Hello,

Our research group studies remote inspection and sampling. We need a portable tracked crawler with an extending arm and a gripper, to build for our own experiments. We expect to make five a year.

Two people carry it to the site in pieces, none above 20 kg, and put it together without tools in about ten minutes. The whole robot should weigh 34 kg.

On site it drives under parked vehicles with 220 mm of clearance and through gaps of 560 mm. It also climbs ordinary stairs, with risers up to 180 mm and treads of 280 mm. We want at least 0.5 m/s on the flat and about an hour's mixed work from a charge. Our chargers and bench supplies are for 25.2 V packs.

The arm must reach at least 900 mm ahead of its first joint and hold 2 kg there on level ground without tipping the robot. The gripper should take objects up to 70 mm wide, squeeze with at least 80 N and keep its grip if power fails. We will also fit our own tools at the wrist. They have the ISO 9409-1-50-4-M6 pattern, so please provide that flange.

It works outdoors in rain, mud and dust. An emergency stop on the robot must cut every drive while the camera and radio stay live, because we need to see what went wrong. Our students will take it apart often, so bearings, belts and electronics should be replaceable with ordinary workshop tools.

We can spend about 60,000 euros per robot on parts and manufacture. There is no separate budget for tooling. How it is made, and by whom, is up to you.

Please tell us plainly where a target cannot be met.

Kind regards,
The field robotics group

# The design

## What the stairs and the vehicles ask

Risers of 180 mm and treads of 280 mm put the step edges 333 mm apart, at 33°. The tracks must always bridge two pitches, 666 mm, so I set the axles 700 mm apart. The 220 mm clearance keeps everything low. The first step is then the problem, because a low track meets the riser below its edge.

| Way up the first step | At the brief's limits | Result |
|---|---|---|
| Plain tracks with large front wheels | An axle at edge height, 180 mm, makes a track about 360 mm high | Too tall |
| Separate flippers outside the tracks | About 45 mm a side on a 503 mm robot gives 593 mm | Too wide |
| Belts on the arm's first link | Link raised 19°: 65 + 360 sin 19° = 182 mm at its end | Chosen |

The shoulder therefore lies on the front axle line, between the tracks. On the deck, the 106 mm link above a 112 mm deck would already reach 218 mm. There is no turntable, as the tracks aim the arm.

A telescopic arm would need long slides sealed against mud, and could not reach close in. This arm extends by unfolding: 360 mm to the elbow, 452 mm to the wrist and 216 mm to the fingertips make 1,028 mm.

## Two kilograms against the chassis

The load hangs 1.01 m out and asks 20 N m. With the arm's own weight, the shoulder needs an estimated 83 N m. The chassis, 23.4 kg centred about 0.40 m behind the front axle, holds 92 N m. Battery and track drives sit at the rear for this reason, and the rear wall is solid behind the pack. The controller must keep the arm 5 N m below the tipping moment and draw it in when facing downhill.

| Axis | Needs | Has |
|---|---|---|
| Each track | 6.2 N m (41 kg at 33°, shared, on a 57 mm radius) | 14 N m rated |
| Shoulder | 83 N m | gear 87 N m, only 4 more than an estimate, so the arm must first be weighed; motor 0.32 × 480 = 154 N m before losses |
| Elbow | 83 − 15 (link) − 32 (9.1 kg × 0.36 m) = 36 N m | the same |
| Wrist pitch | about 7 N m | 15 N m; motor 0.17 × 120 = 20 N m before losses |
| Wrist roll | 1 N m for 2 kg held 50 mm off axis | 15 N m |
| Each finger | 80 N × 63 mm = 5.0 N m | 6.3 N m |

## Track units that come off by hand

Motors in the hull would need a shaft coupling at each field joint. I put each motor lengthwise inside its belt, so no drive shaft crosses the joint. A 2:1 bevel pair turns the rear sprocket. Eighteen teeth of 20 mm pitch at 600°/s give 0.6 m/s.

Each unit has two 20 mm spigots. The front one enters a round socket. The rear one enters a slot that holds height only, so spacing errors do not jam it. Six knurled screws lock the robot, each entering a groove as a retaining pin. The rear axle slides 3 mm back for tension and 10 mm forward to free the belt.

## One large joint, used twice

The elbow could be smaller, but sharing the shoulder's housing, gear, shafts and motor halves the kinds of large-joint parts. At five robots a year that serves the price better than the mass.

The motor lies along the link and drives a 3:1 bevel pair and a 160:1 strain wave gear. A crossed roller bearing, 50 × 66 mm, carries the output. Stair impacts could break the gear, so each output has a slipping clutch. At the shoulder, 2 faces × 0.35 × 15 kN × 24.75 mm gives 260 N m; the setting is 240 to 265. The elbow slips at 150 to 175.

At 265 N m the shaft's hexagon, taken as a 27 mm circle with a 20 mm bore, sees 98 MPa in shear. Four 4 mm dowels at 16.5 mm radius see 320 MPa, so they are hardened.

## Belts that match the tracks

The link's pulleys have 15 teeth and turn at 720°/s, again 0.6 m/s, so link and tracks do not drag each other. Each belt stands 4.5 mm above the covers. Low-friction beds back both runs where a step edge presses. A cam shifts the elbow idler 1.5 mm each way for tension.

## Forearm and hand

The forearm is a 54 mm tube, 1.65 mm thick. At its pin holes the section modulus is about 2,370 mm³, so even the elbow's full 175 N m gives 74 MPa, and three times that at the holes' edges, 222 MPa, against a yield of 276 MPa.

The wrist ends in the requested flange. In the hand, one worm turns both fingers. Its 4.8° lead should hold the grip without power. The tips open to 80 mm.

## Making five a year

Castings and mouldings would need tooling that the budget excludes. Apart from two circuit boards, everything made is cut from sheet, plate, bar or tube.

| Family | Material | Process | What it asks of the shape |
|---|---|---|---|
| Hull walls, link walls, wrist and hand housings | 6061-T6 | Milled | Rounded pocket corners, few set-ups |
| Track side plates | 6061-T6, 5052-H32 | Laser; fits reamed later | Flat, countersunk where faces meet |
| Lids and covers | 5052-H32 | Laser | Flat |
| Hull floor, skid plate | 7075-T6 | Laser | Flat |
| Rims, pulleys, collars | 6061-T6 | Turned, then milled | Grooves open at the ends |
| Axles, gear cups, stub shafts | 7075-T6 | Turned | Stepped round |
| Drive and worm shafts, clamp plates | 42CrMo4 | Turned, milled or broached | Standard bearing seats on the shafts |
| Link belt gears | 16MnCr5 | Hobbed, hardened, ground | Stock left in the bore |
| Track rollers, battery cradles | Acetal | Turned, milled | Plain shapes |

Motors, reducers, bevel and worm gears, belts, bearings, slip rings, cased electronics and connectors are bought.

## Power, stop and cables

A 25.2 V, 16 Ah pack feeds the drives through a contactor. The stop button is in series with its coil. Camera, radio and controller are fed ahead of it, so they stay live while the brakes close.

Slip rings carry power, data and video through shoulder and elbow. At the wrist, outside loops allow 90° of pitch and roll. They are easy to replace but can snag, and with the arm level they hang down to the ground (65 − 62 − 3 = 0 mm). Before release they need a higher route, which the model lacks; a guard under them would have no room.

## Assembly and service

1. Build the wheels and drives onto the inner track plates, fit the belts, then add the front and centre outer plates and tension the belts.
2. Screw the hull together; fit electronics, pack and lids.
3. Build both large joints into the link, then add belts, side plates, clutches and fork.
4. Add tube, wrist and hand.
5. On site, slide on one track unit, the arm and the other unit; tighten six screws and connect six plugs.

The pack comes out under the rear lid. Link walls and joint housings are reamed together and must stay a set.

## Check against the brief

| Target | Verdict |
|---|---|
| 34 kg in all | Missed: 23.4 + 8.6 + 4.0 + 1.2 + 1.9 = 39.1 kg, estimated. Question to the group: will that do, or should the elbow get a smaller joint of its own, which saves part of the 5.1 kg but adds kinds of parts? |
| Pieces under 20 kg | Met by estimate: arm about 17 kg (15.7 plus its collars and shoulder shafts, which count with the chassis above); hull under 18.3 kg, as belts and track motors alone take 5.2 of the chassis's 23.4; each track unit under 10.2 kg, half the chassis without its 3 kg pack |
| No tools, ten minutes | No tools: met. Time: to be tested |
| 220 mm clearance | Met: 195 mm at the antenna, arm level |
| 560 mm gap | Met: 503 mm over screw heads |
| Stairs | To be tested |
| 0.5 m/s | Met: 0.6 m/s |
| One hour | 403 Wh; to be tested |
| 25.2 V | Pack voltage: met. Full charge: to be tested. Plain blocking diodes behind the charge sockets would take about 0.4 V of the charger's voltage, so MOSFET ideal diodes stand there, which take 0.05 V at most |
| 900 mm reach | Met: 1,028 mm |
| 2 kg without tipping | Met by estimate on level ground: 174 − 36 = 138 N m spare with the link's belts on the ground, 9 N m with the link level; to be tested |
| 70 mm, 80 N | Opening met: 80 mm at the tips. Force met: 6.3 N m / 63 mm = 100 N. Hold on a 70 mm object: to be tested. Between the tips alone, splayed by about 32°, a flat-sided one slips out below a friction of tan 32° = 0.62, which wet rubber may not give. It must be taken deeper, into the jaws' V: the front flanks there are cut back by 30°, so with the jaws open by 36° they lean only 6° and need tan 6° = 0.11 |
| Grip without power | To be tested under vibration: the worm needs a friction of tan 4.8° × cos 20° = 0.08, which grease may not leave. If it creeps, the grip motor needs a brake |
| Tool flange | Met: four M6 on a 50 mm circle, 31.5 mm pilot, 6 mm dowel |
| Rain, mud, dust | Gaskets, sealant and sealed bearings; to be tested. The wrist's covers and the hand's back have no seals in the model yet and need them |
| Stop, camera and radio live | Met by the circuit |
| Workshop service | Met for belts and electronics, except the slip rings' rotors and the encoders' magnetic rings, which are glued to the stub shafts and need clamps instead; missed for the bearings, which need a press and, in the large joints, pin and hook spanners. Reamed sets are replaced together. A hand press and these spanners come with the robots |
| 60,000 euros | Not costed, so quotes must come in first; served by shared joints, stock material and no moulds or dies |

With the link off the ground, the tipping margin is the main weakness, and a carried robot should not take ballast. Before the arm takes a load far out, the controller therefore lowers the link by asin((65 − 53) / 360) = 1.9°, so that its belts stand on the ground. It also bends the elbow up by 5°, which carries the wrist and its cable loops 452 sin 3.1° − 12 = 12 mm higher than a level arm does. The robot can then tip only about the elbow, where the arm asks 36 N m and the chassis holds 23.4 × 9.81 × 0.76 = 174 N m. The shoulder clutch also slips only above the gear's 229 N m repeated peak, though below its 408 N m momentary limit. How many such shocks the gear survives must be worked out, and the spring set lower if stairs bring more. Ground clearance is only 18 mm under the skid plate's screws; whether the group's ground allows that is still to be asked.

The model that follows does not have a smaller elbow joint. If the group wants one, its gear, motor, housing, shafts and clutch have still to be worked out for the elbow's 36 N m. The robot is not released until the wrist's cable loops have a higher route, the group has answered on the mass, the lowered link has been tested with its load, and the jaws have held a wet, flat-sided 70 mm object.

design.py (build123d, millimetres) builds the pieces and their assembly, and ends with product, the parts list, where each made piece names the folder of its shop programs. Its other words: bodies: what moves as one, the first standing still; joins: how the copies of a body hold; joints: a tree, each at 0 in the pose drawn; couples: gears, screws, belts and cables; cables: drawn only; order: each copy with the way it comes from, and how far; show: about six seconds of the product at work; yearly: how many are made in a year; spec: the ratings, loads, sizes and flows of such a product; drives: what moves each axis; tools: tool points with their payload; tolerances: datums, sizes and fits that matter, by piece. Part 1 of 6:

FILE: design.py
"""Portable tracked robot: two track units, a hull, a belted first link, a tube forearm, a pitch and roll wrist and a two-finger hand."""

import math
from collections import defaultdict

from build123d import *


# x runs across the robot and the arm points along -y. Heights are measured from the plane of the axles.
AXIS_Z = 65
LEAD_IN = 0.5
EDGE_BREAK = 0.3  # on cut edges that a hand meets

# Stock sheet
THIN, SKIN, PLATE, HEAVY, THICK = 1.52, 1.9, 3.42, 4.76, 6.35

# Lids lie on foam gaskets. Their shoulder screws stop on metal and squeeze the foam by 35 %
LID_SHOULDER, LID_THREAD, LID_HOLE, GASKET_FREE = 2.5, 4.5, 4.5, 1.5
RAIL_HOLE_DEPTH = LID_THREAD + 1.5  # for the lid screws in the walls: the drill's point stays inside the rail
GASKET = LID_SHOULDER - THIN
SLEEVE_WALL = 0.6

# Metric threads, and bearings as bore, outside, width
PITCH = {3: 0.5, 4: 0.7, 5: 0.8, 6: 1, 8: 1.25}
CLEAR = {3: 3.4, 4: 4.5, 5: 5.5, 6: 6.6, 8: 9}
WASHER_T = {4: 1.6, 6: 3}  # DIN 7349
BEARINGS = {688: (8, 16, 5), 6001: (12, 28, 8), 6002: (15, 32, 9), 6805: (25, 37, 7), 6806: (30, 42, 7), 6808: (40, 52, 7), 6900: (10, 22, 6), 5008: (50, 66, 8)}
PRESS, TIGHT = 0.02, 0.01  # interference of a bearing's ring in aluminium, and with steel
DOWEL_POSITION = 0.02  # the zone of dowel holes that are reamed as a pair in one set-up
DOWEL_SEAT, DOWEL_SLIP = "H7", "H9"  # ISO 286, in the piece that holds the dowels and in the one that is pushed onto them
SLIDE, END_ROOM = 0.02, 0.3  # play of a floating bearing's free ring, on its diameter and to its shoulder
LARGE_BEARINGS = {6806: ("ball", 24), 6808: ("ball", 33), 5008: ("crossed roller", 80)}  # kind and grams


def circle_of(radius, count, start=0):
    """Points of a bolt circle."""
    return [(radius * math.cos(a), radius * math.sin(a)) for a in (math.radians(start + 360 * k / count) for k in range(count))]


def pairs(*points):
    """Each point and its twin on the other side of the first axis."""
    return [(u, side * v) for u, v in points for side in (1, -1)]


def corners(u, v):
    return pairs((u, v), (-u, v))


def moved(points, du, dv=0):
    return [(u + du, v + dv) for u, v in points]


# Belts and their wheels: T20 timing belt profile
TOOTH_PITCH, CORD_HEIGHT, GROOVE_DEPTH, GROOVE_FLOOR, GROOVE_FLANK, GROOVE_CORNER = 20, 1.43, 5.2, 7, 25, 2.5
TOOTH_HEIGHT, TOOTH_TIP, TOOTH_ROOT, BELT_BACK = 4.8, 5.2, 9.2, 3


def wheel_radius(teeth):
    return teeth * TOOTH_PITCH / (2 * math.pi) - CORD_HEIGHT


# Track unit: origin on the front axle, in the middle of the robot
WHEELBASE, TRACK_X, TRACK_WIDTH, TRACK_GAP = 700, 200, 90, 92
TRACK_IN, TRACK_OUT = TRACK_X - TRACK_GAP / 2, TRACK_X + TRACK_GAP / 2
HULL_X = TRACK_IN - PLATE
SPROCKET_TEETH = 18
SPROCKET_R = wheel_radius(SPROCKET_TEETH)
CLEAT_ROWS, CLEAT_GROOVE, CLEAT_SPLIT, CLEAT_STAGGER = 44, 11, 5, 11
GUIDE_RIB = (19, 25)
SPLICE_ANGLE, SPLICE_BOSS, SPLICE_SEAT = 40, 12, SPROCKET_R + 5.2  # the splice lies in a groove between cleats, this far up the front wheel
SPLICE = Rot(90 - SPLICE_ANGLE, 0, 0) * Pos(0, 0, SPLICE_SEAT)
PLATE_R, END_PLATE_LENGTH, SEAM, REAR_SEAM = 54, 150, 2, 6
SLACK, TAKE_UP = 10, 3  # how far the drive slides forward to free the track, and back to tension it
STRAP_Y, STRAP_HALF, STRAP_Z, STRAP_EDGE = END_PLATE_LENGTH + REAR_SEAM / 2, 14, 22, 7
STRAP_END_BOLTS, STRAP_CENTRE_BOLTS = pairs((STRAP_Y - STRAP_HALF, STRAP_Z)), pairs((STRAP_Y + STRAP_HALF, STRAP_Z))
FLANGE_D, FLANGE_T, FLANGE_BOLT_R = 66, 5.5, 27
FLANGE_BOLTS, INNER_FLANGE_BOLTS = circle_of(FLANGE_BOLT_R, 6, 30), pairs((0, FLANGE_BOLT_R))
HUB_D, HUB_HALF, HUB_WAIST, HUB_BORE, RIM_T, RIM_WEB, RIM_PILOT, RIM_RECESS = 50, 26, 33, 28, 12, 4, 2, 94
HUB_BOLTS, BEVEL_BOLTS, RIM_WINDOWS, RIM_WINDOW_D = circle_of(20.5, 4, 45), circle_of(31, 4, 45), circle_of(36, 8, 22.5), 20
AXLE_SHOULDER, AXLE_WAIST, AXLE_END = HUB_HALF - RIM_PILOT - BEARINGS[6002][2], 19, 14
ROLLER_D, ROLLER_WIDTH, PIN_D = 28, 36, 9.525
ROLLERS = pairs(*[(y, SPROCKET_R - ROLLER_D / 2) for y in (190, 350, 510)])
POST_Y, POST_Z, BLOCK_T, BLOCK_HALF = 63, 22, 12, 32
POSTS = pairs((POST_Y, POST_Z))
BLOCK_FACE = POST_Y + BLOCK_T / 2
TRACK_MOTOR_D, TRACK_MOTOR_LENGTH, TRACK_MOTOR_PILOT, TRACK_MOTOR_SHAFT = 42, 170, 28, 12
TRACK_MOTOR_BOLTS = circle_of(17.5, 4)
TRACK_BEVEL = dict(module=2, wheel=40, pinion=20, face=12)
TRACK_PINION_BACK, PINION_SEAT, TRACK_PINION_END = 42, 44, 55  # from the apex
BLOCK_BACK, CARRIER_STEP, CARRIER_FRONT = BLOCK_FACE - BLOCK_T, 2, BLOCK_FACE + 6
BLOCK_END = TRACK_GAP / 2 - FLANGE_T + CARRIER_STEP
BEVEL_CASE_D, BEVEL_CASE_BORE, BEVEL_CASE_NECK, BEVEL_CASE_BOLTS = 99, 93, 29, corners(17, 24)
FELT_FREE, FELT = 2, 1.7  # felt seals, as cut and as fitted
BEVEL_CASE_HALF = HUB_HALF - FELT
LUG_Y, LUG_T, LUG_LENGTH, JACK_X, JACK_LENGTH, JACK_HEAD = 498, 12, 14, 5.5, 35, 4
JACK_END = WHEELBASE - STRAP_Y - STRAP_HALF - STRAP_EDGE
JACK_WINDOW, JACK_WINDOW_HALF = (505, JACK_END + TAKE_UP + 2), 15  # the corners of the screw's head turn in it over the whole take-up
JACK_COVER, JACK_COVER_HALF = (480, JACK_WINDOW[1] + 2), 17.5
SLIDER_FRONT, SLIDER_REAR, SLIDER_EAR, DRAW_LUG_Y = -8, 24, 4, 35  # from the rear axle
LUG_BOLTS, JACK_LUG_BOLTS = pairs((0, 11)), pairs((0, STRAP_Z))
SPIGOT_YS, SPIGOT_Z, SPIGOT_D, SPIGOT_LENGTH, SPIGOT_GROOVE, SPIGOT_NECK, SPIGOT_PILOT = (218, 380), 24, 20, 26, 19, 13, 12
LOCK_THREAD, LOCK_DOG, LOCK_DOG_D, LOCK_SHOULDER, LOCK_SEAT = 7, 4, 6, 7, 12
LOCK_REACH = LOCK_THREAD + LOCK_DOG + 0.5  # from a lock screw's seat to the floor of its groove
LOCK_GROOVE = LOCK_DOG_D + 0.4
COLLAR_D, COLLAR_BORE, COLLAR_X, COLLAR_LOCK_X, COLLAR_NECK = 94, 76, 122, 138, 69
COLLAR_SQUARE, SQUARE_END, ODD_JAW, JAW_LEAD_IN = 77, 131, 41.5, 2  # the square that takes the shoulder's torque; its top side lies higher, as a key
COLLAR_BOLT_R = 42.5
COLLAR_BOLTS, COLLAR_DOWELS = circle_of(COLLAR_BOLT_R, 8, 22.5), circle_of(COLLAR_BOLT_R, 2)
FRAME_WINDOWS = ((76, 182, 38), (236, 342, 38), (398, 434, 38), (444, 584, 14))
TRACK_CABLE_YS, TRACK_CABLE_Z = (527, 550), 27.5


def from_rear(points):
    return [(WHEELBASE - y, z) for y, z in points]


# Hull
HULL_FRONT, HULL_REAR, WALL_LOW, WALL_TOP, SIDE_WALL, END_WALL, WALL_SKIN, RAIL = 92, 680, -41, 45, 8, 10, 2, 8
HULL_IN, RAIL_X = HULL_X - SIDE_WALL, HULL_X - SIDE_WALL / 2
FRONT_Y, REAR_Y = HULL_FRONT + END_WALL / 2, HULL_REAR - END_WALL / 2
END_BOLT_ZS, REAR_WALL_SOLID = (-24, 28), 110
DECK = WALL_TOP + GASKET + THIN
DECK_SEAM, BEAM_HALF, BEAM_T, SEAM_ROW = 415, 10, 8, 6
WELL_X, WELL_FRONT, WELL_REAR, WELL_FLOOR, WELL_WALL, WELL_BASE, WELL_CORNER = 88, 438, 600, 19, 7, 3, 6
WELL_Y, WELL_SOCKET_X, PHASE_SOCKET = (WELL_FRONT + WELL_REAR) / 2, 128, (116, 32)
WELL_BOLT_YS = (WELL_Y - 55, WELL_Y + 55)
SOCKET_BLOCK_T, SOCKET_BLOCK_HALF, SOCKET_BLOCK_LOW, SOCKET_FLOAT = 21, 21, 11, 1
SOCKET_BOLTS = [(-16.5, SPIGOT_Z), (16.5, SPIGOT_Z)]
LOCK_X = HULL_X - SPIGOT_GROOVE
DECK_ROW = (-72, 0, 72)
FRONT_RAIL_YS = [FRONT_Y + k * (DECK_SEAM - SEAM_ROW - FRONT_Y) / 4 for k in range(5)]
REAR_RAIL_YS = (DECK_SEAM + SEAM_ROW, 620, REAR_Y)
FLOOR_RAIL_YS = [FRONT_Y + k * (REAR_Y - FRONT_Y) / 10 for k in range(11)]
WELL_RIM_X = WELL_X - WELL_WALL / 2
FRONT_LID_BOLTS = [(s * RAIL_X, y) for s in (1, -1) for y in FRONT_RAIL_YS] + [(x, y) for x in DECK_ROW for y in (FRONT_Y, DECK_SEAM - SEAM_ROW)]
REAR_LID_BOLTS = [(s * x, y) for s in (1, -1) for x, ys in ((RAIL_X, REAR_RAIL_YS), (WELL_RIM_X, WELL_BOLT_YS)) for y in ys] + [(x, y) for x in DECK_ROW for y in (DECK_SEAM + SEAM_ROW, REAR_Y)]
FLOOR_ROW, BELLY = (-90, -30, 30, 90), WALL_LOW - SKIN
FLOOR_BOLTS = [(s * RAIL_X, y) for s in (1, -1) for y in FLOOR_RAIL_YS] + [(x, y) for x in FLOOR_ROW for y in (FRONT_Y, REAR_Y)]
ANTENNA_AT, ANTENNA_HEIGHT = (-131, 310), 82
CHARGE_SOCKETS = [(-84, 640), (84, 640)]
VENT_AT, VENT_THREAD = (30, 598), 4.5
ARM_SOCKET, ARM_COAX, ELBOW_HEIGHT, ELBOW_REACH = (70, -12), (-112, 27), 16, 14  # the bus socket lies low, clear of the link's belt at both ends of the shoulder's range
BUTTON_X, BUTTON_Z, BUTTON_D = 108, 2, 22
SOCKET_D, COAX_D, SOCKET_PITCH, COAX_PITCH, PLUG_REACH, COAX_REACH = 12, 6, 1, 0.75, 34, 17
POWER_D, POWER_PITCH, POWER_MOUTH, POWER_RING, POWER_REACH = 16, 1.5, 17, 21, 60  # M17 power connectors with an M16 panel thread

# Equipment in the hull: width, length, height, and places on the floor
BATTERY, BATTERY_Y, CRADLE_T, CRADLE_HEIGHT, CRADLE_EAR = (130, 210, 80), 554, 10, 24, 22
PACK_LIFT, PACK_OUTLET, PACK_OUTLET_Z, PACK_PLUG = 3, (40, 6, 16), 45, 17
CRADLE_BOLTS = [(x, BATTERY[1] / 2 + CRADLE_T / 2) for x in (-55, 55)]
FOAM = (100, 160, 6)
CHARGE_GUARD, CHARGE_GUARD_AT = (40, 50, 16), (102, 636)
CONTROLLER, CONTROLLER_AT = (96, 90, 30), (-75, 175)
RADIO, RADIO_AT = (50, 76, 22), (-98, 288)
TRANSMITTER, TRANSMITTER_AT = (42, 66, 18), (-36, 288)
TRACK_DRIVER, TRACK_DRIVER_ATS = (76, 46, 20), ((92, 372), (-92, 372))
CONTACTOR, CONTACTOR_AT = (60, 40, 42), (0, 378)
TERMINALS, TERMINALS_AT = (90, 22, 18), (68, 190)
POWER_BOARD, POWER_BOARD_AT, BOARD_T, STANDOFF = (104, 72), (68, 280), 1.6, 8
POWER_BOARD_HOLES, TERMINAL_HEIGHT = corners(47, 31), 10
POWER_TERMINALS = {"supply": (-30, 26), "coil": (-4, 26), "stop": (30, 26), "controller": (-30, -26), "radio": (-42, -8), "transmitter": (-42, 8)}
MODULE_EDGE = 7


def feet(size):
    """The two tapped holes in the base of a cased module."""
    return [(s * (size[0] / 2 - MODULE_EDGE), s * (size[1] / 2 - MODULE_EDGE)) for s in (1, -1)]


MODULE_BOLTS = [p for size, at in ((CONTROLLER, CONTROLLER_AT), (RADIO, RADIO_AT), (TRANSMITTER, TRANSMITTER_AT), (CONTACTOR, CONTACTOR_AT), (TERMINALS, TERMINALS_AT), (CHARGE_GUARD, CHARGE_GUARD_AT), *((TRACK_DRIVER, at) for at in TRACK_DRIVER_ATS)) for p in moved(feet(size), *at)]
CRADLE_FLOOR_BOLTS = moved(pairs(*CRADLE_BOLTS), 0, BATTERY_Y)

# First link: origin on the shoulder axis. The elbow end is the shoulder end turned over.
LINK = 360


def both_ends(points):
    return [*points, *[(-LINK - y, -z) for y, z in points]]


LINK_R, WALL_IN, WALL_OUT, WALL_POCKET, POCKET_CORNER = 46, 33, 41, 6, 5
SIDE_R, SIDE_IN, SIDE_FLOOR, SIDE_OUT = 50, 86, 92.5, 94
LINK_BELT_X, LINK_BELT_WIDTH, LINK_BELT_R, PULLEY_TEETH = 43, 40, 53, 15
PULLEY_R = wheel_radius(PULLEY_TEETH)
LINK_POSTS, POST_D = both_ends(pairs((-110, 30))), 12.7
POST_SPIGOT, POST_SPIGOT_T = 9, 3
BED_T, BED_HALF, BED_PLAY, BED_LOW, BED_LIP, BED_NOSE, BELT_PLAY = 1.5, 120, 0.1, 33.5, 5.5, 8, 0.4
LINER_TOP, LINER_T, LINER_SINK = PULLEY_R - TOOTH_HEIGHT - BED_PLAY, 3, 0.6  # the screw heads lie this far under the sliding face
LINER_BOLTS = [(LINK_BELT_X + LINK_BELT_WIDTH / 2, 55 * k) for k in range(-2, 3)]
COVER_START, COVER_SEAM = 22, 121
FLUTE_R, FLUTE_DEPTH, FLUTE_ANGLES = 6, 0.7, (55, 75)  # across the bare drum at each end, measured from its nose
END_COVER_YS, MID_COVER_YS = (-56, -108), (-LINK / 2 - 46, -LINK / 2 + 46)
COVER_X = (WALL_IN + WALL_OUT) / 2
COVER_YS = (*END_COVER_YS, *MID_COVER_YS, *(-LINK - y for y in END_COVER_YS))
DRIVER, DRIVER_BASE, DRIVER_BOLTS, DRIVER_EYES = (28, 36, 12), 8, pairs((0, 13)), pairs((0, 6))
LINK_DRIVER_YS = [-LINK / 2 + 38 * k for k in (1.5, 0.5, -0.5, -1.5)]
BELT_CABLE, LEAD_HOLE = (-LINK / 2, -26), 6
BUS_BLOCK, BUS_BLOCK_AT = (48, 30, 16), (-LINK / 2, 2)
BUS_BLOCK_BOLTS = moved([(u, -v) for u, v in feet(BUS_BLOCK)], *BUS_BLOCK_AT)

# Shoulder and elbow drive: bevel pair, strain wave gear and torque limiter
HOUSING_FLAT, HOUSING_BOLTS, HOUSING_DOWELS, HOUSING_CABLE, HOUSING_CABLE_WAY = 50, pairs((-42, 38)), pairs((-44, 26)), (-25, 27), 10
WALL_DOWELS = pairs((-30, 39.5))  # they centre the cable wall, and so the stub shafts, on the housings
REDUCER_D, REDUCER_X, REDUCER_T, REDUCER_PILOT, REDUCER_STEP, REDUCER_RATIO = 85, 12, 10, 67, 3, 160  # cup component set, size 25
REDUCER_FACE, WAVE_START, WAVE_END, WAVE_BORE, WAVE_FLAT = REDUCER_X + 34, REDUCER_X - REDUCER_STEP, REDUCER_X + 17, 12, 5.2
REDUCER_BOLTS, OUTPUT_BOLTS, OUTPUT_PILOT = circle_of(37.5, 16, 11.25), circle_of(15, 8), 20
OUTPUT_DOWELS, OUTPUT_DOWEL = circle_of(16.5, 4, 22.5), (4, 8)  # hardened, in holes reamed through flexspline and shaft together; they bear the limiter's torque without help from the screws, whose heads keep them in
CUP_D, CUP_SEAT, CUP_END, HOUSING_WEB = 72, REDUCER_FACE + 2, 61, REDUCER_X - 4
ROLLER_END, PRESSER_T, PRESSER_GAP, PRESSER_BORE, PRESSER_BOLTS = CUP_SEAT + BEARINGS[5008][2], 2.5, 0.2, 38, circle_of(22, 8, 22.5)
CUP_THREAD, CUP_PITCH = 68, 1
CUP_THREAD_X = ROLLER_END + 1.5 * CUP_PITCH
PILOT_SEAT = REDUCER_FACE - 2.5
CIRCLIP_GROOVE = (11.5, 1.1)  # DIN 471, 12 x 1
INPUT_D, JOINT_MOTOR_X, JOINT_MOTOR_D, JOINT_MOTOR_LENGTH, JOINT_MOTOR_PILOT, JOINT_MOTOR_SHAFT, JOINT_MOTOR_FLANGE = 10, -12, 40, 100, 22, 6, 5
JOINT_MOTOR_BOLTS = corners(17, 17)
JOINT_BEVEL = dict(module=1, wheel=45, pinion=15, face=7)
JOINT_WHEEL_HUB, JOINT_PINION_SCREW, JOINT_PINION_HUB = 13.5, 31, 12
JOINT_WHEEL_FACE, JOINT_WHEEL_END = JOINT_MOTOR_X + 7, HOUSING_WEB - BEARINGS[6900][2]
SHAFT_D, DRIVE_BORE, STUB_BORE, SHAFT_SHOULDER, SHAFT_FLATS, SHAFT_PITCH = 30, 20, 20, 34, 27, 1.5
PULLEY_SEAT, PULLEY_WEB, PULLEY_RIM_END, PULLEY_ROOM, PULLEY_NECK, GEAR_X, GEAR_T, GEAR_PILOT = CUP_END, 77.5, 81, 79, 68, 83.5, 6, 48
PULLEY_SEATS = (PULLEY_SEAT, (PULLEY_SEAT + SIDE_IN) / 2)
TRAY_BACK, TRAY_FLOOR, TRAY_SCREW_X, TRAY_WALL, TRAY_ROOM = PULLEY_RIM_END + 0.5, GEAR_X - 0.5, 78.6, 1.5, 2
GEAR_TEETH, PINION_TEETH, GEAR_BOLT_R = 72, 56, 29.5
GEAR_BOLTS = circle_of(GEAR_BOLT_R, 3)
BELT_MOTOR_Y, BELT_HEAD, BELT_HEAD_T, BELT_MOTOR_LENGTH, BELT_MOTOR_SHAFT = -(GEAR_TEETH + PINION_TEETH) / 2, 32, 30, 122, 8
KEY, KEYWAY, KEYWAY_TO = 3, 3.06, 5.4  # DIN 6885, 3 x 3, with the hub's keyway to D10
BELT_HEAD_X = WALL_OUT + HEAVY
BELT_HEAD_FACE = BELT_HEAD_X + BELT_HEAD_T
BELT_MOTOR_BOLTS, PINION_HUB, PINION_HUB_X, PINION_WASHER_X = corners(12, 12), 20, BELT_HEAD_FACE + 0.5, BELT_HEAD_FACE + 12.5
BEARING_END = SIDE_IN + BEARINGS[6806][2]

# Take-up of a link belt, from the elbow axis. A cam slides the idler's hub along the side plate until each run has 110 N, and two screws clamp it
IDLER_TRAVEL, IDLER_SLEEVE, IDLER_SEATS, IDLER_FLANGE_X, IDLER_FLANGE_R = 1.5, 33, (63, 72), PULLEY_RIM_END + 1, 62  # travel each way
IDLER_GUIDES, IDLER_CLAMPS, CLAMP_HEAD_X = pairs((-19, 22)), pairs((53, 16)), SIDE_OUT - 2.5
GUIDE_D, GUIDE_SHOULDER, GUIDE_THREAD = 5.5, 4.1, 6  # DIN 923, M4
CAM_Y, CAM_D, CAM_T, CAM_JOURNAL, CAM_KEY, CAM_KEY_DEPTH = 54, 10, 2.5, 6, 3, 3.5
RING_GROOVE = (38.8, 1.1)  # light spiral retaining ring for a shaft of 40

# Capsule slip rings in the stub shafts, so that no cable is twisted at shoulder or elbow
SLIP_D, SLIP_CAP, SLIP_FLANGE, SLIP_BODY_END, SLIP_END, SLIP_BOLTS = 22, WALL_IN - 10, WALL_IN - 2, 79, 88, circle_of(24.5, 2, 45)

# Torque limiters, two faces of sintered bronze on steel at a friction of 0.35. The outer plate's fit may take 1.5 kN of the spring's force,
# so 15 kN slips at 240 to 265 N m in the shoulder, and 10 kN at 150 to 175 N m in the elbow
FORK_IN, LIMITER_D, LIMITER_ROOM, CLAMP_T, LINING_T, WEB_T, NUT_T, LIMITER_THREAD = 95, 63, 63.4, 6, 1.5, 4, 7, 25
SHOULDER_SPRING, ELBOW_SPRING = (3.5, 3.85), (3, 3.8)  # thickness, and height as set; 4.9 and 4.8 when free
BUSH_D, BUSH_PLAY, O_RING, O_RING_GROOVE = 36, 0.75, (60, 2), 2.5
WEB_X, BUSH_T = FORK_IN + CLAMP_T + LINING_T, WEB_T + 2 * (LINING_T - BUSH_PLAY)
SPRING_X = WEB_X + WEB_T + LINING_T + CLAMP_T
HEXAGON_HOLE, HEXAGON_END, HEXAGON_LEAD_IN, DRIVE_SHAFT_END = SHAFT_FLATS - PRESS, SPRING_X + 1.5, 1.7, SPRING_X + 12
STUB_NUT_X = FORK_IN + WEB_T
STUB_END = STUB_NUT_X + NUT_T
ENCODER_RING, ENCODER_X, ENCODER_HEAD_Y = 46, 43, 29
ENCODER_BOLTS = pairs((ENCODER_HEAD_Y, 9))
ARM_COLLAR_D, ARM_COLLAR_NOSE, COLLAR_BUS, COLLAR_COAX = 92, 145, (115, -2), (112, 9)

# Fork and tube: origin on the elbow axis
FORK_OUT, CHEEK_R, CHEEK_HALF, CHEEK_CORNER, FORK_FRONT, CROSS_T, CROSS_HALF = 115, 50, 43, 7, -105, 16, 33
CROSS_Y = FORK_FRONT + CROSS_T / 2
CROSS_BOLTS, CROSS_DOWELS, CROSS_CABLE_WAY = pairs((CROSS_Y, 26)), pairs((CROSS_Y, 15)), 12
CHEEK_COVER_BOLTS = [(45, 0), *pairs((0, 45), (-92, 38))]
CAP_D, CAP_T, CAP_END, CAP_BOLTS = 84, 3, 129, circle_of(38, 4, 45)
TUBE_D = 53.975
TUBE_WALL, TUBE_SEAT, TUBE_LENGTH, TUBE_PIN = 1.65, 51.2, 263, 8
PLUG_LENGTH, PLUG_BORE, PLUG_RECESS, PLUG_BOLTS = 50, 28, 3, circle_of(19.5, 4, 45)
FOREARM = 452

# Wrist: origin on the pitch axis
ROOT_HALF, ROOT_REAR, ROOT_PIN_Y, YOKE_X, YOKE_FRONT, YOKE_REAR, WRIST_HALF = 32, 120, 98, 41, 58, 80, 38
TUBE_END = FOREARM + FORK_FRONT - TUBE_LENGTH
YOKE_Y, YOKE_CABLE_WAY, CHEEK_CABLE_WAY, PITCH_CABLE_WAY = 67, 16, 19, 19
ROOT_COVER_BOLTS = corners(34, 33)
YOKE_BOLTS, YOKE_DOWELS = pairs((YOKE_Y, 24)), pairs((YOKE_Y, 14))
ROOT_COAX_Y = 112
TIED_CABLES, TIE_WIDTH, TIE_SQUEEZE, WRAP_D = (6, 3.5), 3.6, 0.6, 5.5
CHEEK_X, CHEEK_REAR, CHEEK_FLOOR = -58, 84, 4
PLUG_PANEL_BOLTS = [(-33.5, 0), *pairs((10, 34), (78, 34))]
PANEL_SOCKETS, PANEL_COAXES = [(66, 2), (36, 10), (2, 12)], [(62, 22), (2, -20)]
BOX_OUT, BOX_HALF, BOX_REAR, BOX_STEP, BOX_NOTCH_Y, BOX_BARREL, BOX_WALL = 94, 40, 78, 58, 8, 72, 2
BOX_COVER_BOLTS = pairs((BOX_REAR - 3.5, BOX_HALF - 3.5), (3.5 - BOX_HALF, BOX_HALF - 3.5))
BOX_DRIVER_Y = 50
WRIST_BOARD, WRIST_BOARD_Y, WRIST_BOARD_HOLES, WRIST_SPACER = (28, 70), 47, pairs((-8, 30)), 5
WRIST_TERMINALS = {"bus": (6, 28), "pitch": (7, 10), "roll": (7, -10), "grip": (7, -27), "lamp": (-9, -10), "sensor": (-9, -20)}
GEAR_CASE_D, GEAR_CASE_T, GEAR_CASE_PILOT, GEAR_FACE, WRIST_RATIO = 62, 20, 48, 6.5, 120
GEAR_CASE_BOLTS, GEAR_OUTPUT_BOLTS, GEAR_OUTPUT_PILOT = circle_of(28, 4, 45), circle_of(12, 6), 12
MOTOR_PLATE_T, PLATE_SPIGOT, SPIGOT_T, MOTOR_PILOT, MOTOR_BOLTS, MOTOR_SHAFT = 3, 38, 1.5, 12, circle_of(10.5, 3, 90), 6
FLAT_MOTOR_D, FLAT_MOTOR_LENGTH, BRAKE_D, BRAKE_LENGTH, WAVE_SCREW_Z = 45, 28, 32, 22, 15.5  # the brake's length includes the encoder
MOTOR_CAP_BORE, MOTOR_CAP_DROP, MOTOR_CAP_BOLTS = 53, 2.5, circle_of(30.5, 3)  # the cap sits low, and leaves 6.5 under the motor for a cable
GRIP_WAY_AT, GRIP_WAY_D = (13.5, 0), 8  # a groove along the grip motor for its encoder's lead
WRIST_BOSS, WRIST_ROOM, WRIST_FLOOR, NOSE_Y, ROLL_FACE, ROLL_DRIVER_Y = 40, 32, -35.5, -22, -38, 19
PITCH_FACE = WRIST_BOSS + GEAR_FACE
PITCH_MOTOR_END = PITCH_FACE + GEAR_CASE_T + MOTOR_PLATE_T + FLAT_MOTOR_LENGTH
WRIST_COVER_BOLTS = corners(33, 33)
TOOL_D, TOOL_PILOT, TOOL_BOLT_R, TOOL_DOWEL, TOOL_WAIST, TOOL_NECK_Y = 63, 31.5, 25, 6, 37, -56  # ISO 9409-1-50-4-M6
TOOL_T, STOP_R, STOP_SLOT, STOP_SWEEP, STOP_PIN_DEPTH = 9, 24.5, 11, 89, 7  # a pin in an arc slot stops the roll at 95 degrees each way
TOOL_BOLTS = circle_of(TOOL_BOLT_R, 4, 45)

# Hand, in the wrist's frame
HAND_REAR, HAND_FRONT, HAND_X, HAND_HALF, HAND_WALL, HAND_SKIN, BACK_T = -81, -188, 55, 39, 3, 2, 10
MOUTH_HALF, MOUTH_Y, HAND_FLOOR_Y, WORM_SEAT_Y, BACK_WEB = 23, -136, -114, -118.5, 4
BACK_BOLTS = [(x, HAND_REAR - BACK_T / 2) for x in (-35, 35)]
WORM_MODULE, WORM_PITCH_D, WORM_HALF, WHEEL_TEETH, WORM_PLAY = 1.5, 18, 12, 22, 0.12
LEAD_ANGLE = math.asin(WORM_MODULE / WORM_PITCH_D)
WORM_LEAD = math.pi * WORM_MODULE / math.cos(LEAD_ANGLE)
FINGER_X, FINGER_Y = (WORM_PITCH_D + WHEEL_TEETH * WORM_MODULE / math.cos(LEAD_ANGLE)) / 2, -156
HAND_COVER_BOLTS, SPACER_D = [(x, HAND_FRONT + 4.5) for x in (-50, 50)], 31
WORM_END, WORM_BORE_DEPTH, WORM_KEY, WORM_KEYWAY, WORM_KEYWAY_TO, WORM_KEYWAY_DEPTH = -40.2, 13, 2, 2.06, 4, 9  # DIN 6885, 2 x 2, with the hub's keyway to D10
WHEEL_FACE, FINGER_HUB, FINGER_BOSS, FINGER_PIN, FINGER_PIN_LENGTH, FINGER_PIN_FLOOR = 12, 28, 10, 8, 70, -33
WORM_BORE, WHEEL_D, FINGER_COLLAR = 8, 37.5, 12
FINGER_PLAY = 0.03  # of the pressed bush on its pin
FINGER_BORE = round(FINGER_PIN + TIGHT + FINGER_PLAY + PRESS, 2)  # the thin bush closes by its interference in the wheel
JAW_HALF = WHEEL_FACE / 2 + HEAVY
JAW_FACE, JAW_ROOT, JAW_TIP, JAW_FLAT, VEE_HALF, VEE_ANGLE = -23.5, -22, -58, 4, 14, 30  # flat tips pinch; a V behind them cradles round things
VEE = (JAW_FACE + VEE_HALF * math.tan(math.radians(VEE_ANGLE)), JAW_TIP + JAW_FLAT + VEE_HALF)
JAW_OUTLINE = [(9, JAW_ROOT), (-8, JAW_TIP), (JAW_FACE, JAW_TIP), (JAW_FACE, VEE[1] - VEE_HALF), VEE, (JAW_FACE, VEE[1] + VEE_HALF), (JAW_FACE, JAW_ROOT)]
JAW_BOLTS, WHEEL_BOLTS, TIP_BOLTS = [(-16, -28), (-2, -28), (-11, -47)], circle_of(10.5, 4), pairs((-16, 6.5))
PAD_T, PAD_LENGTH, PAD_HALF = 2, 13, 14
GRIP_MOTOR_D, GRIP_MOTOR_LENGTH, GRIP_ENCODER = 26, 50, 6
HAND_SOCKETS, SENSOR_SOCKET, HAND_DRIVER_Y, LAMP_CABLE = [(-101, -10), (-101, 12), (-121, 12)], (-118, -20), -112, (-127, -22)
MOUNT_X, MOUNT_REAR, MOUNT_FRONT, MOUNT_TOP, MOUNT_STEP_Y, MOUNT_STEP = 26, -110, -184, 66, -166, 52
MOUNT_BOLTS, MOUNT_COAX = [(x, y) for x in (-20.5, 20.5) for y in (-118, -144)], (-131, 54)
CAMERA, CAMERA_Y, CAMERA_BOLTS = (30, 24, 38), -178, [(-8, 4), (8, 4)]
SENSOR_AT, SENSOR_D, SENSOR_HALF, SENSOR_Z, CLIP_T, CLIP_BOLT_Y = (-64, -151), 17, 15, 2, 6, -139
LAMP_AT, LAMP_D, LAMP_LENGTH, LAMP_BOLTS = (68, -27), 24, 30, [(-140, -31), (-149, -31)]


# ---------------------------------------------------------------- features

BASE = (Align.CENTER, Align.CENTER, Align.MIN)
UNIT = {"X": Vector(1, 0, 0), "Y": Vector(0, 1, 0), "Z": Vector(0, 0, 1)}


def across(axis, at):
    """The sketch plane square to an axis. Its coordinates are (y, z) across X, (x, z) across Y and (x, y) across Z."""
    return {"X": Plane.YZ.offset(at), "Y": Plane.XZ.offset(-at), "Z": Plane.XY.offset(at)}[axis]


def facing(axis, at, point, sign):
    """A place on that plane, with its own z along the axis (sign 1) or against it."""
    plane = across(axis, at)
    return Plane(plane.from_local_coords(point), x_dir=plane.x_dir, z_dir=UNIT[axis] * sign).location


def block(axis, start, end, u, v, radius=0, mode=Mode.ADD):
    """A rectangle from u[0] to u[1] and v[0] to v[1], extruded from start to end."""
    with BuildSketch(across(axis, start)) as outline:
        with Locations((sum(u) / 2, sum(v) / 2)):
            size = abs(u[1] - u[0]), abs(v[1] - v[0])
            RectangleRounded(*size, radius) if radius else Rectangle(*size)
    extrude(outline.sketch, abs(end - start), dir=UNIT[axis] * math.copysign(1, end - start), mode=mode)


def pocket(axis, face, floor, u, v, radius=0):
    block(axis, face, floor, u, v, radius, Mode.SUBTRACT)


def boss(axis, start, end, d, point=(0, 0)):
    with Locations(facing(axis, start, point, math.copysign(1, end - start))):
        Cylinder(d / 2, abs(end - start), align=BASE)


def holes(axis, face, end, d, points=((0, 0),), mouth=0):
    """Holes from a face to an end, opened at 90 degrees to the diameter "mouth"."""
    with Locations(*[facing(axis, face, p, math.copysign(1, end - face)) for p in points]):
        Cylinder(d / 2, abs(end - face), align=BASE, mode=Mode.SUBTRACT)
        if mouth:
            Cone(mouth / 2, d / 2, (mouth - d) / 2, align=BASE, mode=Mode.SUBTRACT)


def seat(axis, face, end, d, points=((0, 0),)):
    """A bore with a lead-in."""
    holes(axis, face, end, d, points, d + 2 * LEAD_IN)


def countersunk(axis, face, end, size, points, sunk=0):
    """Clearance holes for ISO 10642 screws, whose heads lie flush or "sunk"."""
    holes(axis, face, end, CLEAR[size], points, 2.24 * size + 0.06 + 2 * sunk)


def slots(face, floor, travel, width, points, angle=0):
    """Slots across X, which run along y unless they are turned."""
    with BuildSketch(across("X", face)) as outline:
        with Locations(*points):
            SlotCenterToCenter(travel, width, angle)
    extrude(outline.sketch, floor - face, dir=UNIT["X"], mode=Mode.SUBTRACT)


def arc_slots(face, floor, radius, width, spans):
    """Slots round the x axis that save weight, each from one angle to another"""
    with BuildSketch(across("X", face)) as outline:
        for start, end in spans:
            SlotArc(Edge.make_circle(radius, start_angle=start, end_angle=end), width)
    extrude(outline.sketch, floor - face, dir=UNIT["X"], mode=Mode.SUBTRACT)


def ring_pocket(face, floor, outside, inside):
    """A recess round a hub on the x axis."""
    with BuildSketch(across("X", face)) as outline:
        Circle(outside / 2)
        Circle(inside / 2, mode=Mode.SUBTRACT)
    extrude(outline.sketch, floor - face, dir=UNIT["X"], mode=Mode.SUBTRACT)


def stadium(x, thickness, y0, y1, radius):
    """A plate across X with a round end about each of two axes."""
    with BuildSketch(across("X", x)) as outline:
        with Locations(((y0 + y1) / 2, 0)):
            SlotCenterToCenter(abs(y1 - y0), 2 * radius)
    extrude(outline.sketch, thickness)


def turned(axis, outside, inside=None, edge=LEAD_IN):
    """A stepped round body. Outside and inside run as place, diameter, place, diameter, ... place; outer corners are chamfered."""
    def steps(row):
        return [(row[k + j], row[k] / 2) for k in range(1, len(row), 2) for j in (-1, 1)]

    ring = [Vector(p) for p in steps(inside or (outside[0], 0, outside[-1])) + steps(outside)[::-1]]
    points = []
    for before, here, after in zip(ring[-1:] + ring, ring, ring[1:] + ring[:1]):
        a, b = here - before, after - here
        if edge and here.Y and a.cross(b).Z > 0 and min(a.length, b.length) > 2.2 * edge:
            points += [here - a.normalized() * edge, here + b.normalized() * edge]
        else:
            points.append(here)
    with BuildSketch(Plane((0, 0, 0), x_dir=UNIT[axis], z_dir=UNIT["Z" if axis != "Z" else "Y"])) as section:
        Polygon(*points, align=None)
    revolve(section.sketch, Axis((0, 0, 0), UNIT[axis]))


def flatted(axis, start, end, d, flat, mode=Mode.ADD, point=(0, 0), twice=False):
    """A shaft or a hole with a flat at that height above its centre; "twice" gives a second flat below."""
    with BuildSketch(across(axis, start)) as outline:
        with Locations(point):
            Circle(d / 2)
            with Locations((0, 0 if twice else flat - d)):
                Rectangle(2 * d, 2 * (flat if twice else d), mode=Mode.INTERSECT)
    extrude(outline.sketch, abs(end - start), dir=UNIT[axis] * math.copysign(1, end - start), mode=mode)


def trim_to_polygon(start, end, flats, sides):
    """Cuts all that stands outside a regular polygon across X."""
    with BuildSketch(across("X", start)) as waste:
        Circle(flats)
        RegularPolygon(flats / 2, sides, major_radius=False, rotation=45 if sides == 4 else 0, mode=Mode.SUBTRACT)
    extrude(waste.sketch, end - start, mode=Mode.SUBTRACT)


def hollow(axis, face, floor, outline, lands=(), corner=5):
    """A pocket of that outline with rounded corners. It leaves round lands, given as centre and diameter."""
    with BuildSketch(across(axis, face)) as room:
        add(outline)
        for centre, d in lands:
            with Locations(centre):
                Circle(d / 2, mode=Mode.SUBTRACT)
        offset(amount=-corner)
        offset(amount=corner)
    extrude(room.sketch, floor - face, dir=UNIT[axis], mode=Mode.SUBTRACT)


def keyhole(radius, end, half):
    """A circle about the origin, and a rectangle from there to that end."""
    with BuildSketch(mode=Mode.PRIVATE) as outline:
        Circle(radius)
        with Locations((end / 2, 0)):
            Rectangle(abs(end), 2 * half)
    return outline.sketch


def belt_grooves(start, end, teeth):
    """The T20 grooves of a wheel across X, the first toward +y."""
    floor, rise = wheel_radius(teeth) - GROOVE_DEPTH, GROOVE_DEPTH + 1
    with BuildSketch() as groove:
        mouth = GROOVE_FLOOR / 2 + rise * math.tan(math.radians(GROOVE_FLANK))
        Polygon((floor, -GROOVE_FLOOR / 2), (floor + rise, -mouth), (floor + rise, mouth), (floor, GROOVE_FLOOR / 2), align=None)
        fillet(groove.vertices().group_by(Axis.X)[0], GROOVE_CORNER)
    with BuildSketch(across("X", start)) as grooves:
        with PolarLocations(0, teeth):
            add(groove.sketch)
    extrude(grooves.sketch, end - start, mode=Mode.SUBTRACT)


def along_belt(length, teeth, count, offset=0):
    """Even places on the inner face of a belt round two wheels, each with its x pointing outward."""
    radius = wheel_radius(teeth)
    half_turn, spots = teeth * TOOTH_PITCH / 2, []
    for k in range(count):
        run, s = divmod((k + offset) * 2 * (length + half_turn) / count + half_turn / 2, length + half_turn)
        angle = 180 * (run + min(s / half_turn, 1)) - 90
        travel = max(s - half_turn, 0)
        spots.append(Pos(travel if run % 2 else length - travel, 0) * Rot(0, 0, angle) * Pos(radius, 0))
    return spots


def belt_teeth(length, teeth):
    with BuildSketch() as outline:
        with Locations(*along_belt(length, teeth, round(2 * length / TOOTH_PITCH) + teeth)):
            Polygon((-TOOTH_HEIGHT, -TOOTH_TIP / 2), (0.5, -TOOTH_ROOT / 2), (0.5, TOOTH_ROOT / 2), (-TOOTH_HEIGHT, TOOTH_TIP / 2), align=None)
    return outline.sketch


def belt_band(length, outer, inner):
    with BuildSketch() as outline:
        with Locations((length / 2, 0)):
            SlotCenterToCenter(length, 2 * outer)
            SlotCenterToCenter(length, 2 * inner, mode=Mode.SUBTRACT)
    return outline.sketch


def half_tooth(radius, pitch_r, teeth, play):
    """Half the angle that a 20 degree involute tooth takes at that radius."""
    def involute(a):
        return math.tan(a) - a

    base = pitch_r * math.cos(math.radians(20))
    return math.pi / (2 * teeth) - play / (2 * pitch_r) + involute(math.radians(20)) - involute(math.acos(min(base / radius, 1)))


def gear_outline(module, teeth, play, helix=0):
    """An involute gear with a tooth toward +x."""
    pitch_r = module * teeth / 2 / math.cos(helix)
    tip, root = pitch_r + module, pitch_r - 1.25 * module
    low = max(root, pitch_r * math.cos(math.radians(20)))

    def at(radius, k, side):
        angle = 2 * math.pi * k / teeth + side * half_tooth(radius, pitch_r, teeth, play)
        return radius * math.cos(angle), radius * math.sin(angle)

    edges = []
    for k in range(teeth):
        for side in (-1, 1):
            edges.append(Edge.make_three_point_arc(at(low, k, side), at(pitch_r, k, side), at(tip, k, side)))
            if low > root:
                edges.append(Edge.make_line(at(root, k, side), at(low, k, side)))
        edges.append(Edge.make_three_point_arc(at(tip, k, -1), at(tip, k, 0), at(tip, k, 1)))
        edges.append(Edge.make_three_point_arc(at(root, k, 1), at(root, k + 0.5, 0), at(root, k + 1, -1)))
    face = Face(Wire(edges))
    return face if face.normal_at().Z > 0 else -face


def bevel_gear(pair, which, back, hub, end):
    """One gear of a straight bevel pair, below its apex at the origin. Toward +x a pinion has a tooth and a wheel has a gap."""
    module, teeth = pair["module"], pair[which]
    cone = math.atan2(teeth, pair["wheel"] + pair["pinion"] - teeth)
    distance = module * teeth / 2 / math.sin(cone)
    toe, virtual = 1 - pair["face"] / distance, distance * math.tan(cone)

    def at(height, side):
        angle = side * half_tooth(virtual + height, virtual, teeth / math.cos(cone), 0.16 * module)
        out = (virtual + height) * math.cos(angle) - virtual
        return Vector(distance * math.sin(cone) + out * math.cos(cone), (virtual + height) * math.sin(angle), out * math.sin(cone) - distance * math.cos(cone))

    flank = [h * module for h in (-1.5, -0.5, 0.2, 0.9)]
    heel = [at(h, 1) for h in flank] + [at(h, -1) for h in reversed(flank)]
    tooth = Solid.make_loft([Wire.make_polygon(heel), Wire.make_polygon([p * toe for p in heel])], ruled=True)
    root = at(-1.25 * module, 0)
    with BuildSketch(Plane.XZ) as blank:
        step = [(hub / 2, -back), (hub / 2, -end)] if hub else []
        Polygon((0, root.Z * toe + 0.01), (0, -end), *step[::-1], (root.X + 0.01, -back), (root.X + 0.01, root.Z), (root.X * toe, root.Z * toe + 0.01), align=None)
    revolve(blank.sketch, Axis.Z)
    with PolarLocations(0, teeth, 180 / teeth if which == "wheel" else 0):
        add(tooth)


# ---------------------------------------------------------------- track units

def make_frame_plate():
    """Inner plate of a track unit. It is the same either way up, so one unit serves both sides."""
    with BuildPart() as plate:
        stadium(HULL_X, PLATE, 0, WHEELBASE, PLATE_R)
        for start, end, half in FRAME_WINDOWS:
            pocket("X", HULL_X, TRACK_IN, (start, end), (-half, half), 10)
        holes("X", HULL_X, TRACK_IN, CLEAR[6])
        holes("X", HULL_X, TRACK_IN, SPIGOT_PILOT, pairs(*[(y, SPIGOT_Z) for y in SPIGOT_YS]), SPIGOT_PILOT + 0.6)
        holes("X", HULL_X, TRACK_IN, CLEAR[4], INNER_FLANGE_BOLTS)
        holes("X", HULL_X, TRACK_IN, CLEAR[5], COLLAR_BOLTS)
        holes("X", HULL_X, TRACK_IN, 4, COLLAR_DOWELS, 4.6)
        holes("X", HULL_X, TRACK_IN, 15, pairs(*[(y, TRACK_CABLE_Z) for y in TRACK_CABLE_YS]))
        countersunk("X", HULL_X, TRACK_IN, 4, POSTS + ROLLERS)
        countersunk("X", TRACK_IN, HULL_X, 4, moved(LUG_BOLTS, WHEELBASE + DRAW_LUG_Y))
        with BuildSketch(across("X", HULL_X)):  # the drive slides in these slots, and two screw heads guide its front end
            with Locations((WHEELBASE + (TAKE_UP - SLACK) / 2, 0)):
                SlotCenterToCenter(TAKE_UP + SLACK, CLEAR[6])
                with Locations(*INNER_FLANGE_BOLTS):
                    SlotCenterToCenter(TAKE_UP + SLACK, CLEAR[4] + 0.3)
                with Locations(*pairs((-POST_Y, POST_Z))):
                    SlotCenterToCenter(TAKE_UP + SLACK, 7.2)
        extrude(amount=PLATE, mode=Mode.SUBTRACT)
    return plate.part


def make_end_plate():
    with BuildPart() as plate:
        with BuildSketch(across("X", 0)):
            Circle(PLATE_R)
            Rectangle(END_PLATE_LENGTH, 2 * PLATE_R, align=(Align.MIN, Align.CENTER))
        extrude(amount=SKIN)
        holes("X", 0, SKIN, CLEAR[6])
        holes("X", 0, SKIN, CLEAR[4], FLANGE_BOLTS + POSTS + STRAP_END_BOLTS)
    return plate.part


def make_centre_plate():
    with BuildPart() as plate:
        block("X", 0, SKIN, (END_PLATE_LENGTH + SEAM, WHEELBASE - END_PLATE_LENGTH - REAR_SEAM), (-PLATE_R, PLATE_R), 1)
        holes("X", 0, SKIN, CLEAR[4], ROLLERS + STRAP_CENTRE_BOLTS + moved(LUG_BOLTS + JACK_LUG_BOLTS, LUG_Y))
        pocket("X", 0, SKIN, JACK_WINDOW, (-JACK_WINDOW_HALF, JACK_WINDOW_HALF), 2)
        with BuildSketch(across("X", 0)):
            with Locations(*from_rear(STRAP_CENTRE_BOLTS)):
                SlotCenterToCenter(2 * TAKE_UP, CLEAR[4])
        extrude(amount=SKIN, mode=Mode.SUBTRACT)
    return plate.part


def make_jack_cover():
    """Closes the window through which a spanner reaches the jack screw and its lock nut."""
    with BuildPart() as cover:
        block("X", 0, THIN, JACK_COVER, (-JACK_COVER_HALF, JACK_COVER_HALF), 3)
        holes("X", 0, THIN, CLEAR[4], moved(LUG_BOLTS, LUG_Y))
    return cover.part

def make_seam_strap():
    """Joins two outer plates from behind, so that they carry their half of the track's pull"""
    y, z = STRAP_HALF + STRAP_EDGE, STRAP_Z + STRAP_EDGE
    with BuildPart() as strap:
        block("X", -THICK, 0, (-y, y), (-z, z), 4)
        pocket("X", -THICK, 0, (-STRAP_HALF, STRAP_HALF), (STRAP_EDGE - STRAP_Z, STRAP_Z - STRAP_EDGE), 4)
        holes("X", 0, -THICK, 4, corners(STRAP_HALF, STRAP_Z))
    return strap.part


def make_axle():
    """Dead axle for two 6002 bearings."""
    half, d, seat_end, end = TRACK_GAP / 2, BEARINGS[6002][0], HUB_HALF - RIM_PILOT - 0.5, AXLE_END - 0.04
    with BuildPart() as axle:
        turned("X", (-half, end, -seat_end, d, -AXLE_SHOULDER, AXLE_WAIST, AXLE_SHOULDER, d, seat_end, end, half))
        for side in (1, -1):
            holes("X", side * half, side * (half - 18), 6)
    return axle.part


def make_axle_flange():
    """Holds an axle's end on a side plate; its nose clamps the bearing's inner ring."""
    nose = HUB_HALF - RIM_PILOT
    with BuildPart() as flange:
        turned("X", (nose, AXLE_WAIST + 0.6, TRACK_GAP / 2 - FLANGE_T, FLANGE_D, TRACK_GAP / 2), (nose, AXLE_END, TRACK_GAP / 2))
        holes("X", TRACK_GAP / 2, TRACK_GAP / 2 - FLANGE_T, 4, FLANGE_BOLTS)
        holes("X", TRACK_GAP / 2, TRACK_GAP / 2 - FLANGE_T, 13, circle_of(22, 6))  # to save weight
    return flange.part


def make_drive_carrier():
    """A rear axle flange that reaches forward and holds the motor block in a groove, so that the track's pull passes by the gears"""
    nose, face = HUB_HALF - RIM_PILOT, TRACK_GAP / 2
    with BuildPart() as carrier:
        with BuildSketch(across("X", face - FLANGE_T)):
            Circle(FLANGE_D / 2)
            Rectangle(CARRIER_FRONT, FLANGE_D, align=(Align.MAX, Align.CENTER))
        extrude(amount=FLANGE_T)
        boss("X", nose, face, AXLE_WAIST + 0.6)
        seat("X", nose, face, AXLE_END)
        pocket("X", face - FLANGE_T, BLOCK_END, (-BLOCK_FACE - 0.02, 0.02 - BLOCK_BACK), (-FLANGE_D, FLANGE_D))
        holes("X", face, face - FLANGE_T, 4, FLANGE_BOLTS)
        holes("X", face, BLOCK_END, CLEAR[4], pairs((-POST_Y, POST_Z)))
    return carrier.part


def make_wheel_hub():
    """Each bearing is pressed from its own side against a shoulder."""
    bore = BEARINGS[6002][1] - PRESS
    with BuildPart() as hub:
        turned("X", (-HUB_HALF, HUB_D - 0.05, -HUB_HALF / 2, HUB_WAIST, HUB_HALF / 2, HUB_D - 0.05, HUB_HALF), (-HUB_HALF, bore, -AXLE_SHOULDER, HUB_BORE, AXLE_SHOULDER, bore, HUB_HALF))
        for side in (1, -1):
            holes("X", side * HUB_HALF, side * (HUB_HALF - 11), 4, HUB_BOLTS)
    return hub.part


def wheel_rim(bolts):
    """Toothed rim; its pilot enters the hub and holds the bearing's outer ring."""
    face, web = HUB_HALF + RIM_T, HUB_HALF + RIM_WEB
    turned("X", (HUB_HALF - RIM_PILOT, BEARINGS[6002][1] - 0.05, HUB_HALF, 2 * SPROCKET_R, face), (HUB_HALF - RIM_PILOT, 26, web, RIM_RECESS, face))
    belt_grooves(HUB_HALF, face, SPROCKET_TEETH)
    holes("X", web, HUB_HALF, CLEAR[4], bolts)


def make_wheel_rim():
    """The idler's rim, with windows that shed the dirt."""
    with BuildPart() as rim:
        wheel_rim(HUB_BOLTS)
        holes("X", HUB_HALF + RIM_WEB, HUB_HALF, RIM_WINDOW_D, RIM_WINDOWS)
    return rim.part


def make_sprocket_rim():
    """Closes the outer side of the bevel case."""
    with BuildPart() as rim:
        wheel_rim(HUB_BOLTS)
    return rim.part


def make_gear_rim():
    """Closes the inner side of the bevel case, and carries the bevel wheel."""
    with BuildPart() as rim:
        wheel_rim(HUB_BOLTS + BEVEL_BOLTS)
    return rim.part


def make_bevel_case():
    """Stands between the sprocket's rims, half full of grease; its neck carries the pinion's bearing"""
    outside = BEARINGS[6805][1]
    with BuildPart() as case:
        with BuildSketch(across("X", -BEVEL_CASE_HALF)) as outline:
            Circle(BEVEL_CASE_D / 2)
            Rectangle(BLOCK_BACK, 2 * BEVEL_CASE_NECK, align=(Align.MAX, Align.CENTER))
            fillet([v for v in outline.vertices() if -BLOCK_BACK < v.X < 0], 10)
        extrude(amount=2 * BEVEL_CASE_HALF)
        with BuildSketch(across("X", -BEVEL_CASE_HALF)) as room:
            Circle(BEVEL_CASE_BORE / 2)
            with Locations((1 - PINION_SEAT, 0)):
                Rectangle(BEVEL_CASE_D, BEVEL_CASE_D, align=(Align.MAX, Align.CENTER), mode=Mode.SUBTRACT)
            fillet(room.vertices().group_by(Axis.X)[0], 10)
        extrude(amount=2 * BEVEL_CASE_HALF, mode=Mode.SUBTRACT)
        seat("Y", -BLOCK_BACK, -PINION_SEAT, outside - PRESS)
        holes("Y", -BLOCK_BACK, 0, outside - 4)
        holes("Y", -BLOCK_BACK, 11 - BLOCK_BACK, 4, BEVEL_CASE_BOLTS)
    return case.part


def make_sprocket_seal():
    """Greased felt, glued to the bevel case"""
    return make_ring(BEVEL_CASE_D, BEVEL_CASE_BORE - 2, FELT_FREE)


def make_roller():
    half = TRACK_GAP / 2 - 0.4
    with BuildPart() as roller:
        turned("X", (-half, 14, -ROLLER_WIDTH / 2, ROLLER_D, ROLLER_WIDTH / 2, 14, half), (-half, 9.7, half))
    return roller.part


def make_roller_pin():
    """Spaces the side plates, and carries a roller."""
    with BuildPart() as pin:
        turned("X", (-TRACK_GAP / 2, PIN_D, TRACK_GAP / 2))
        for side in (1, -1):
            holes("X", side * TRACK_GAP / 2, side * (TRACK_GAP / 2 - 11), 4)
    return pin.part


def make_motor_block():
    """Origin on the rear axle. Its spigot centres the motor in the bevel case, and backs the pinion's bearing."""
    _, outside, width = BEARINGS[6805]
    front, rear, tip = -BLOCK_FACE, -BLOCK_BACK, -PINION_SEAT - width
    with BuildPart() as mount:
        block("Y", front, rear, (-BLOCK_END, BLOCK_END), (-BLOCK_HALF, BLOCK_HALF))
        boss("Y", rear, tip, outside - 0.06)
        holes("Y", tip, rear, outside - 5)
        seat("Y", front, front + 5, TRACK_MOTOR_PILOT)
        holes("Y", front, rear, TRACK_MOTOR_PILOT - 4)
        holes("Y", front, rear, CLEAR[4], TRACK_MOTOR_BOLTS + BEVEL_CASE_BOLTS)
        for x, z in ((outside, 5), (5, outside)):
            pocket("Y", tip, rear, (-x, x), (-z, z))
        holes("Y", rear, rear - 4, 8, TRACK_MOTOR_BOLTS)
        for side in (1, -1):
            holes("X", side * BLOCK_END, side * (BLOCK_END - 12), 4, pairs((-POST_Y, POST_Z)))
    return mount.part


def track_lug(bolts, bore):
    half = max(z for _, z in bolts) + 5
    block("X", -LUG_T, 0, (-LUG_LENGTH / 2, LUG_LENGTH / 2), (-half, half), 2)
    holes("X", 0, -LUG_T, 4, bolts)
    holes("Y", -LUG_LENGTH / 2, LUG_LENGTH / 2, bore, [(-JACK_X, 0)])


def make_jack_lug():
    """Behind the centre plate. The head of its screw pushes the rear seam strap, and so the outer end of the axle"""
    with BuildPart() as lug:
        track_lug(LUG_BOLTS + JACK_LUG_BOLTS, 6)
    return lug.part


def make_draw_lug():
    """On the frame plate, behind the hull. Its screw draws the inner end of the axle"""
    with BuildPart() as lug:
        track_lug(LUG_BOLTS, CLEAR[6])
    return lug.part


def make_axle_slider():
    """Lies under the three screws that clamp the rear axle to the frame plate"""
    half = FLANGE_D / 2
    with BuildPart() as slider:
        block("X", -SLIDER_EAR, 0, (SLIDER_FRONT, SLIDER_REAR), (-half, half), 4)
        block("X", -LUG_T, 0, (SLIDER_FRONT, SLIDER_REAR), (-8, 8))
        holes("X", 0, -LUG_T, CLEAR[6])
        holes("X", 0, -SLIDER_EAR, CLEAR[4], INNER_FLANGE_BOLTS)
        holes("Y", SLIDER_REAR, 6, 6, [(-JACK_X, 0)])
    return slider.part


def make_track_spigot():
    """Its pilot sits in a reamed hole of the frame plate. It plugs into the hull, and a lock screw drops into its groove."""
    d, half = SPIGOT_D - 0.06, LOCK_GROOVE / 2
    with BuildPart() as spigot:
        turned("X", (-SPIGOT_LENGTH, d, -SPIGOT_GROOVE - half, SPIGOT_NECK, -SPIGOT_GROOVE + half, d, 0), edge=2 * LEAD_IN)
        turned("X", (-1, SPIGOT_PILOT - 0.02, 3), edge=0.3)
        holes("X", 3, -13.5, 6)
    return spigot.part


def collar_square(x, play):
    """The outline of the jaws, or of the flats that go between them."""
    half = COLLAR_SQUARE / 2 + play
    with BuildSketch(across("X", x), mode=Mode.PRIVATE) as outline:
        with Locations((0, -half)):
            Rectangle(2 * half, half + ODD_JAW + play, align=(Align.CENTER, Align.MIN))
    return outline.sketch


def make_track_collar():
    """Takes the nose of an arm collar, and its square between four chamfered jaws, whose ends are the stop."""
    seat_z = COLLAR_NECK / 2 + LOCK_REACH
    with BuildPart() as collar:
        turned("X", (COLLAR_X, COLLAR_D, HULL_X), (COLLAR_X, COLLAR_BORE, HULL_X), 0)
        extrude(collar_square(COLLAR_X, 0), SQUARE_END - COLLAR_X, mode=Mode.SUBTRACT)
        chamfer(collar.edges().filter_by(GeomType.LINE).group_by(Axis.X)[0], JAW_LEAD_IN)
        holes("X", HULL_X, HULL_X - 15, 5, COLLAR_BOLTS)
        holes("X", HULL_X, HULL_X - 7, 4, COLLAR_DOWELS, 4.6)
        holes("Z", COLLAR_D / 2, seat_z, LOCK_SEAT, [(COLLAR_LOCK_X, 0)])
        holes("Z", seat_z, COLLAR_BORE / 2 - 1, 8, [(COLLAR_LOCK_X, 0)])
    return collar.part
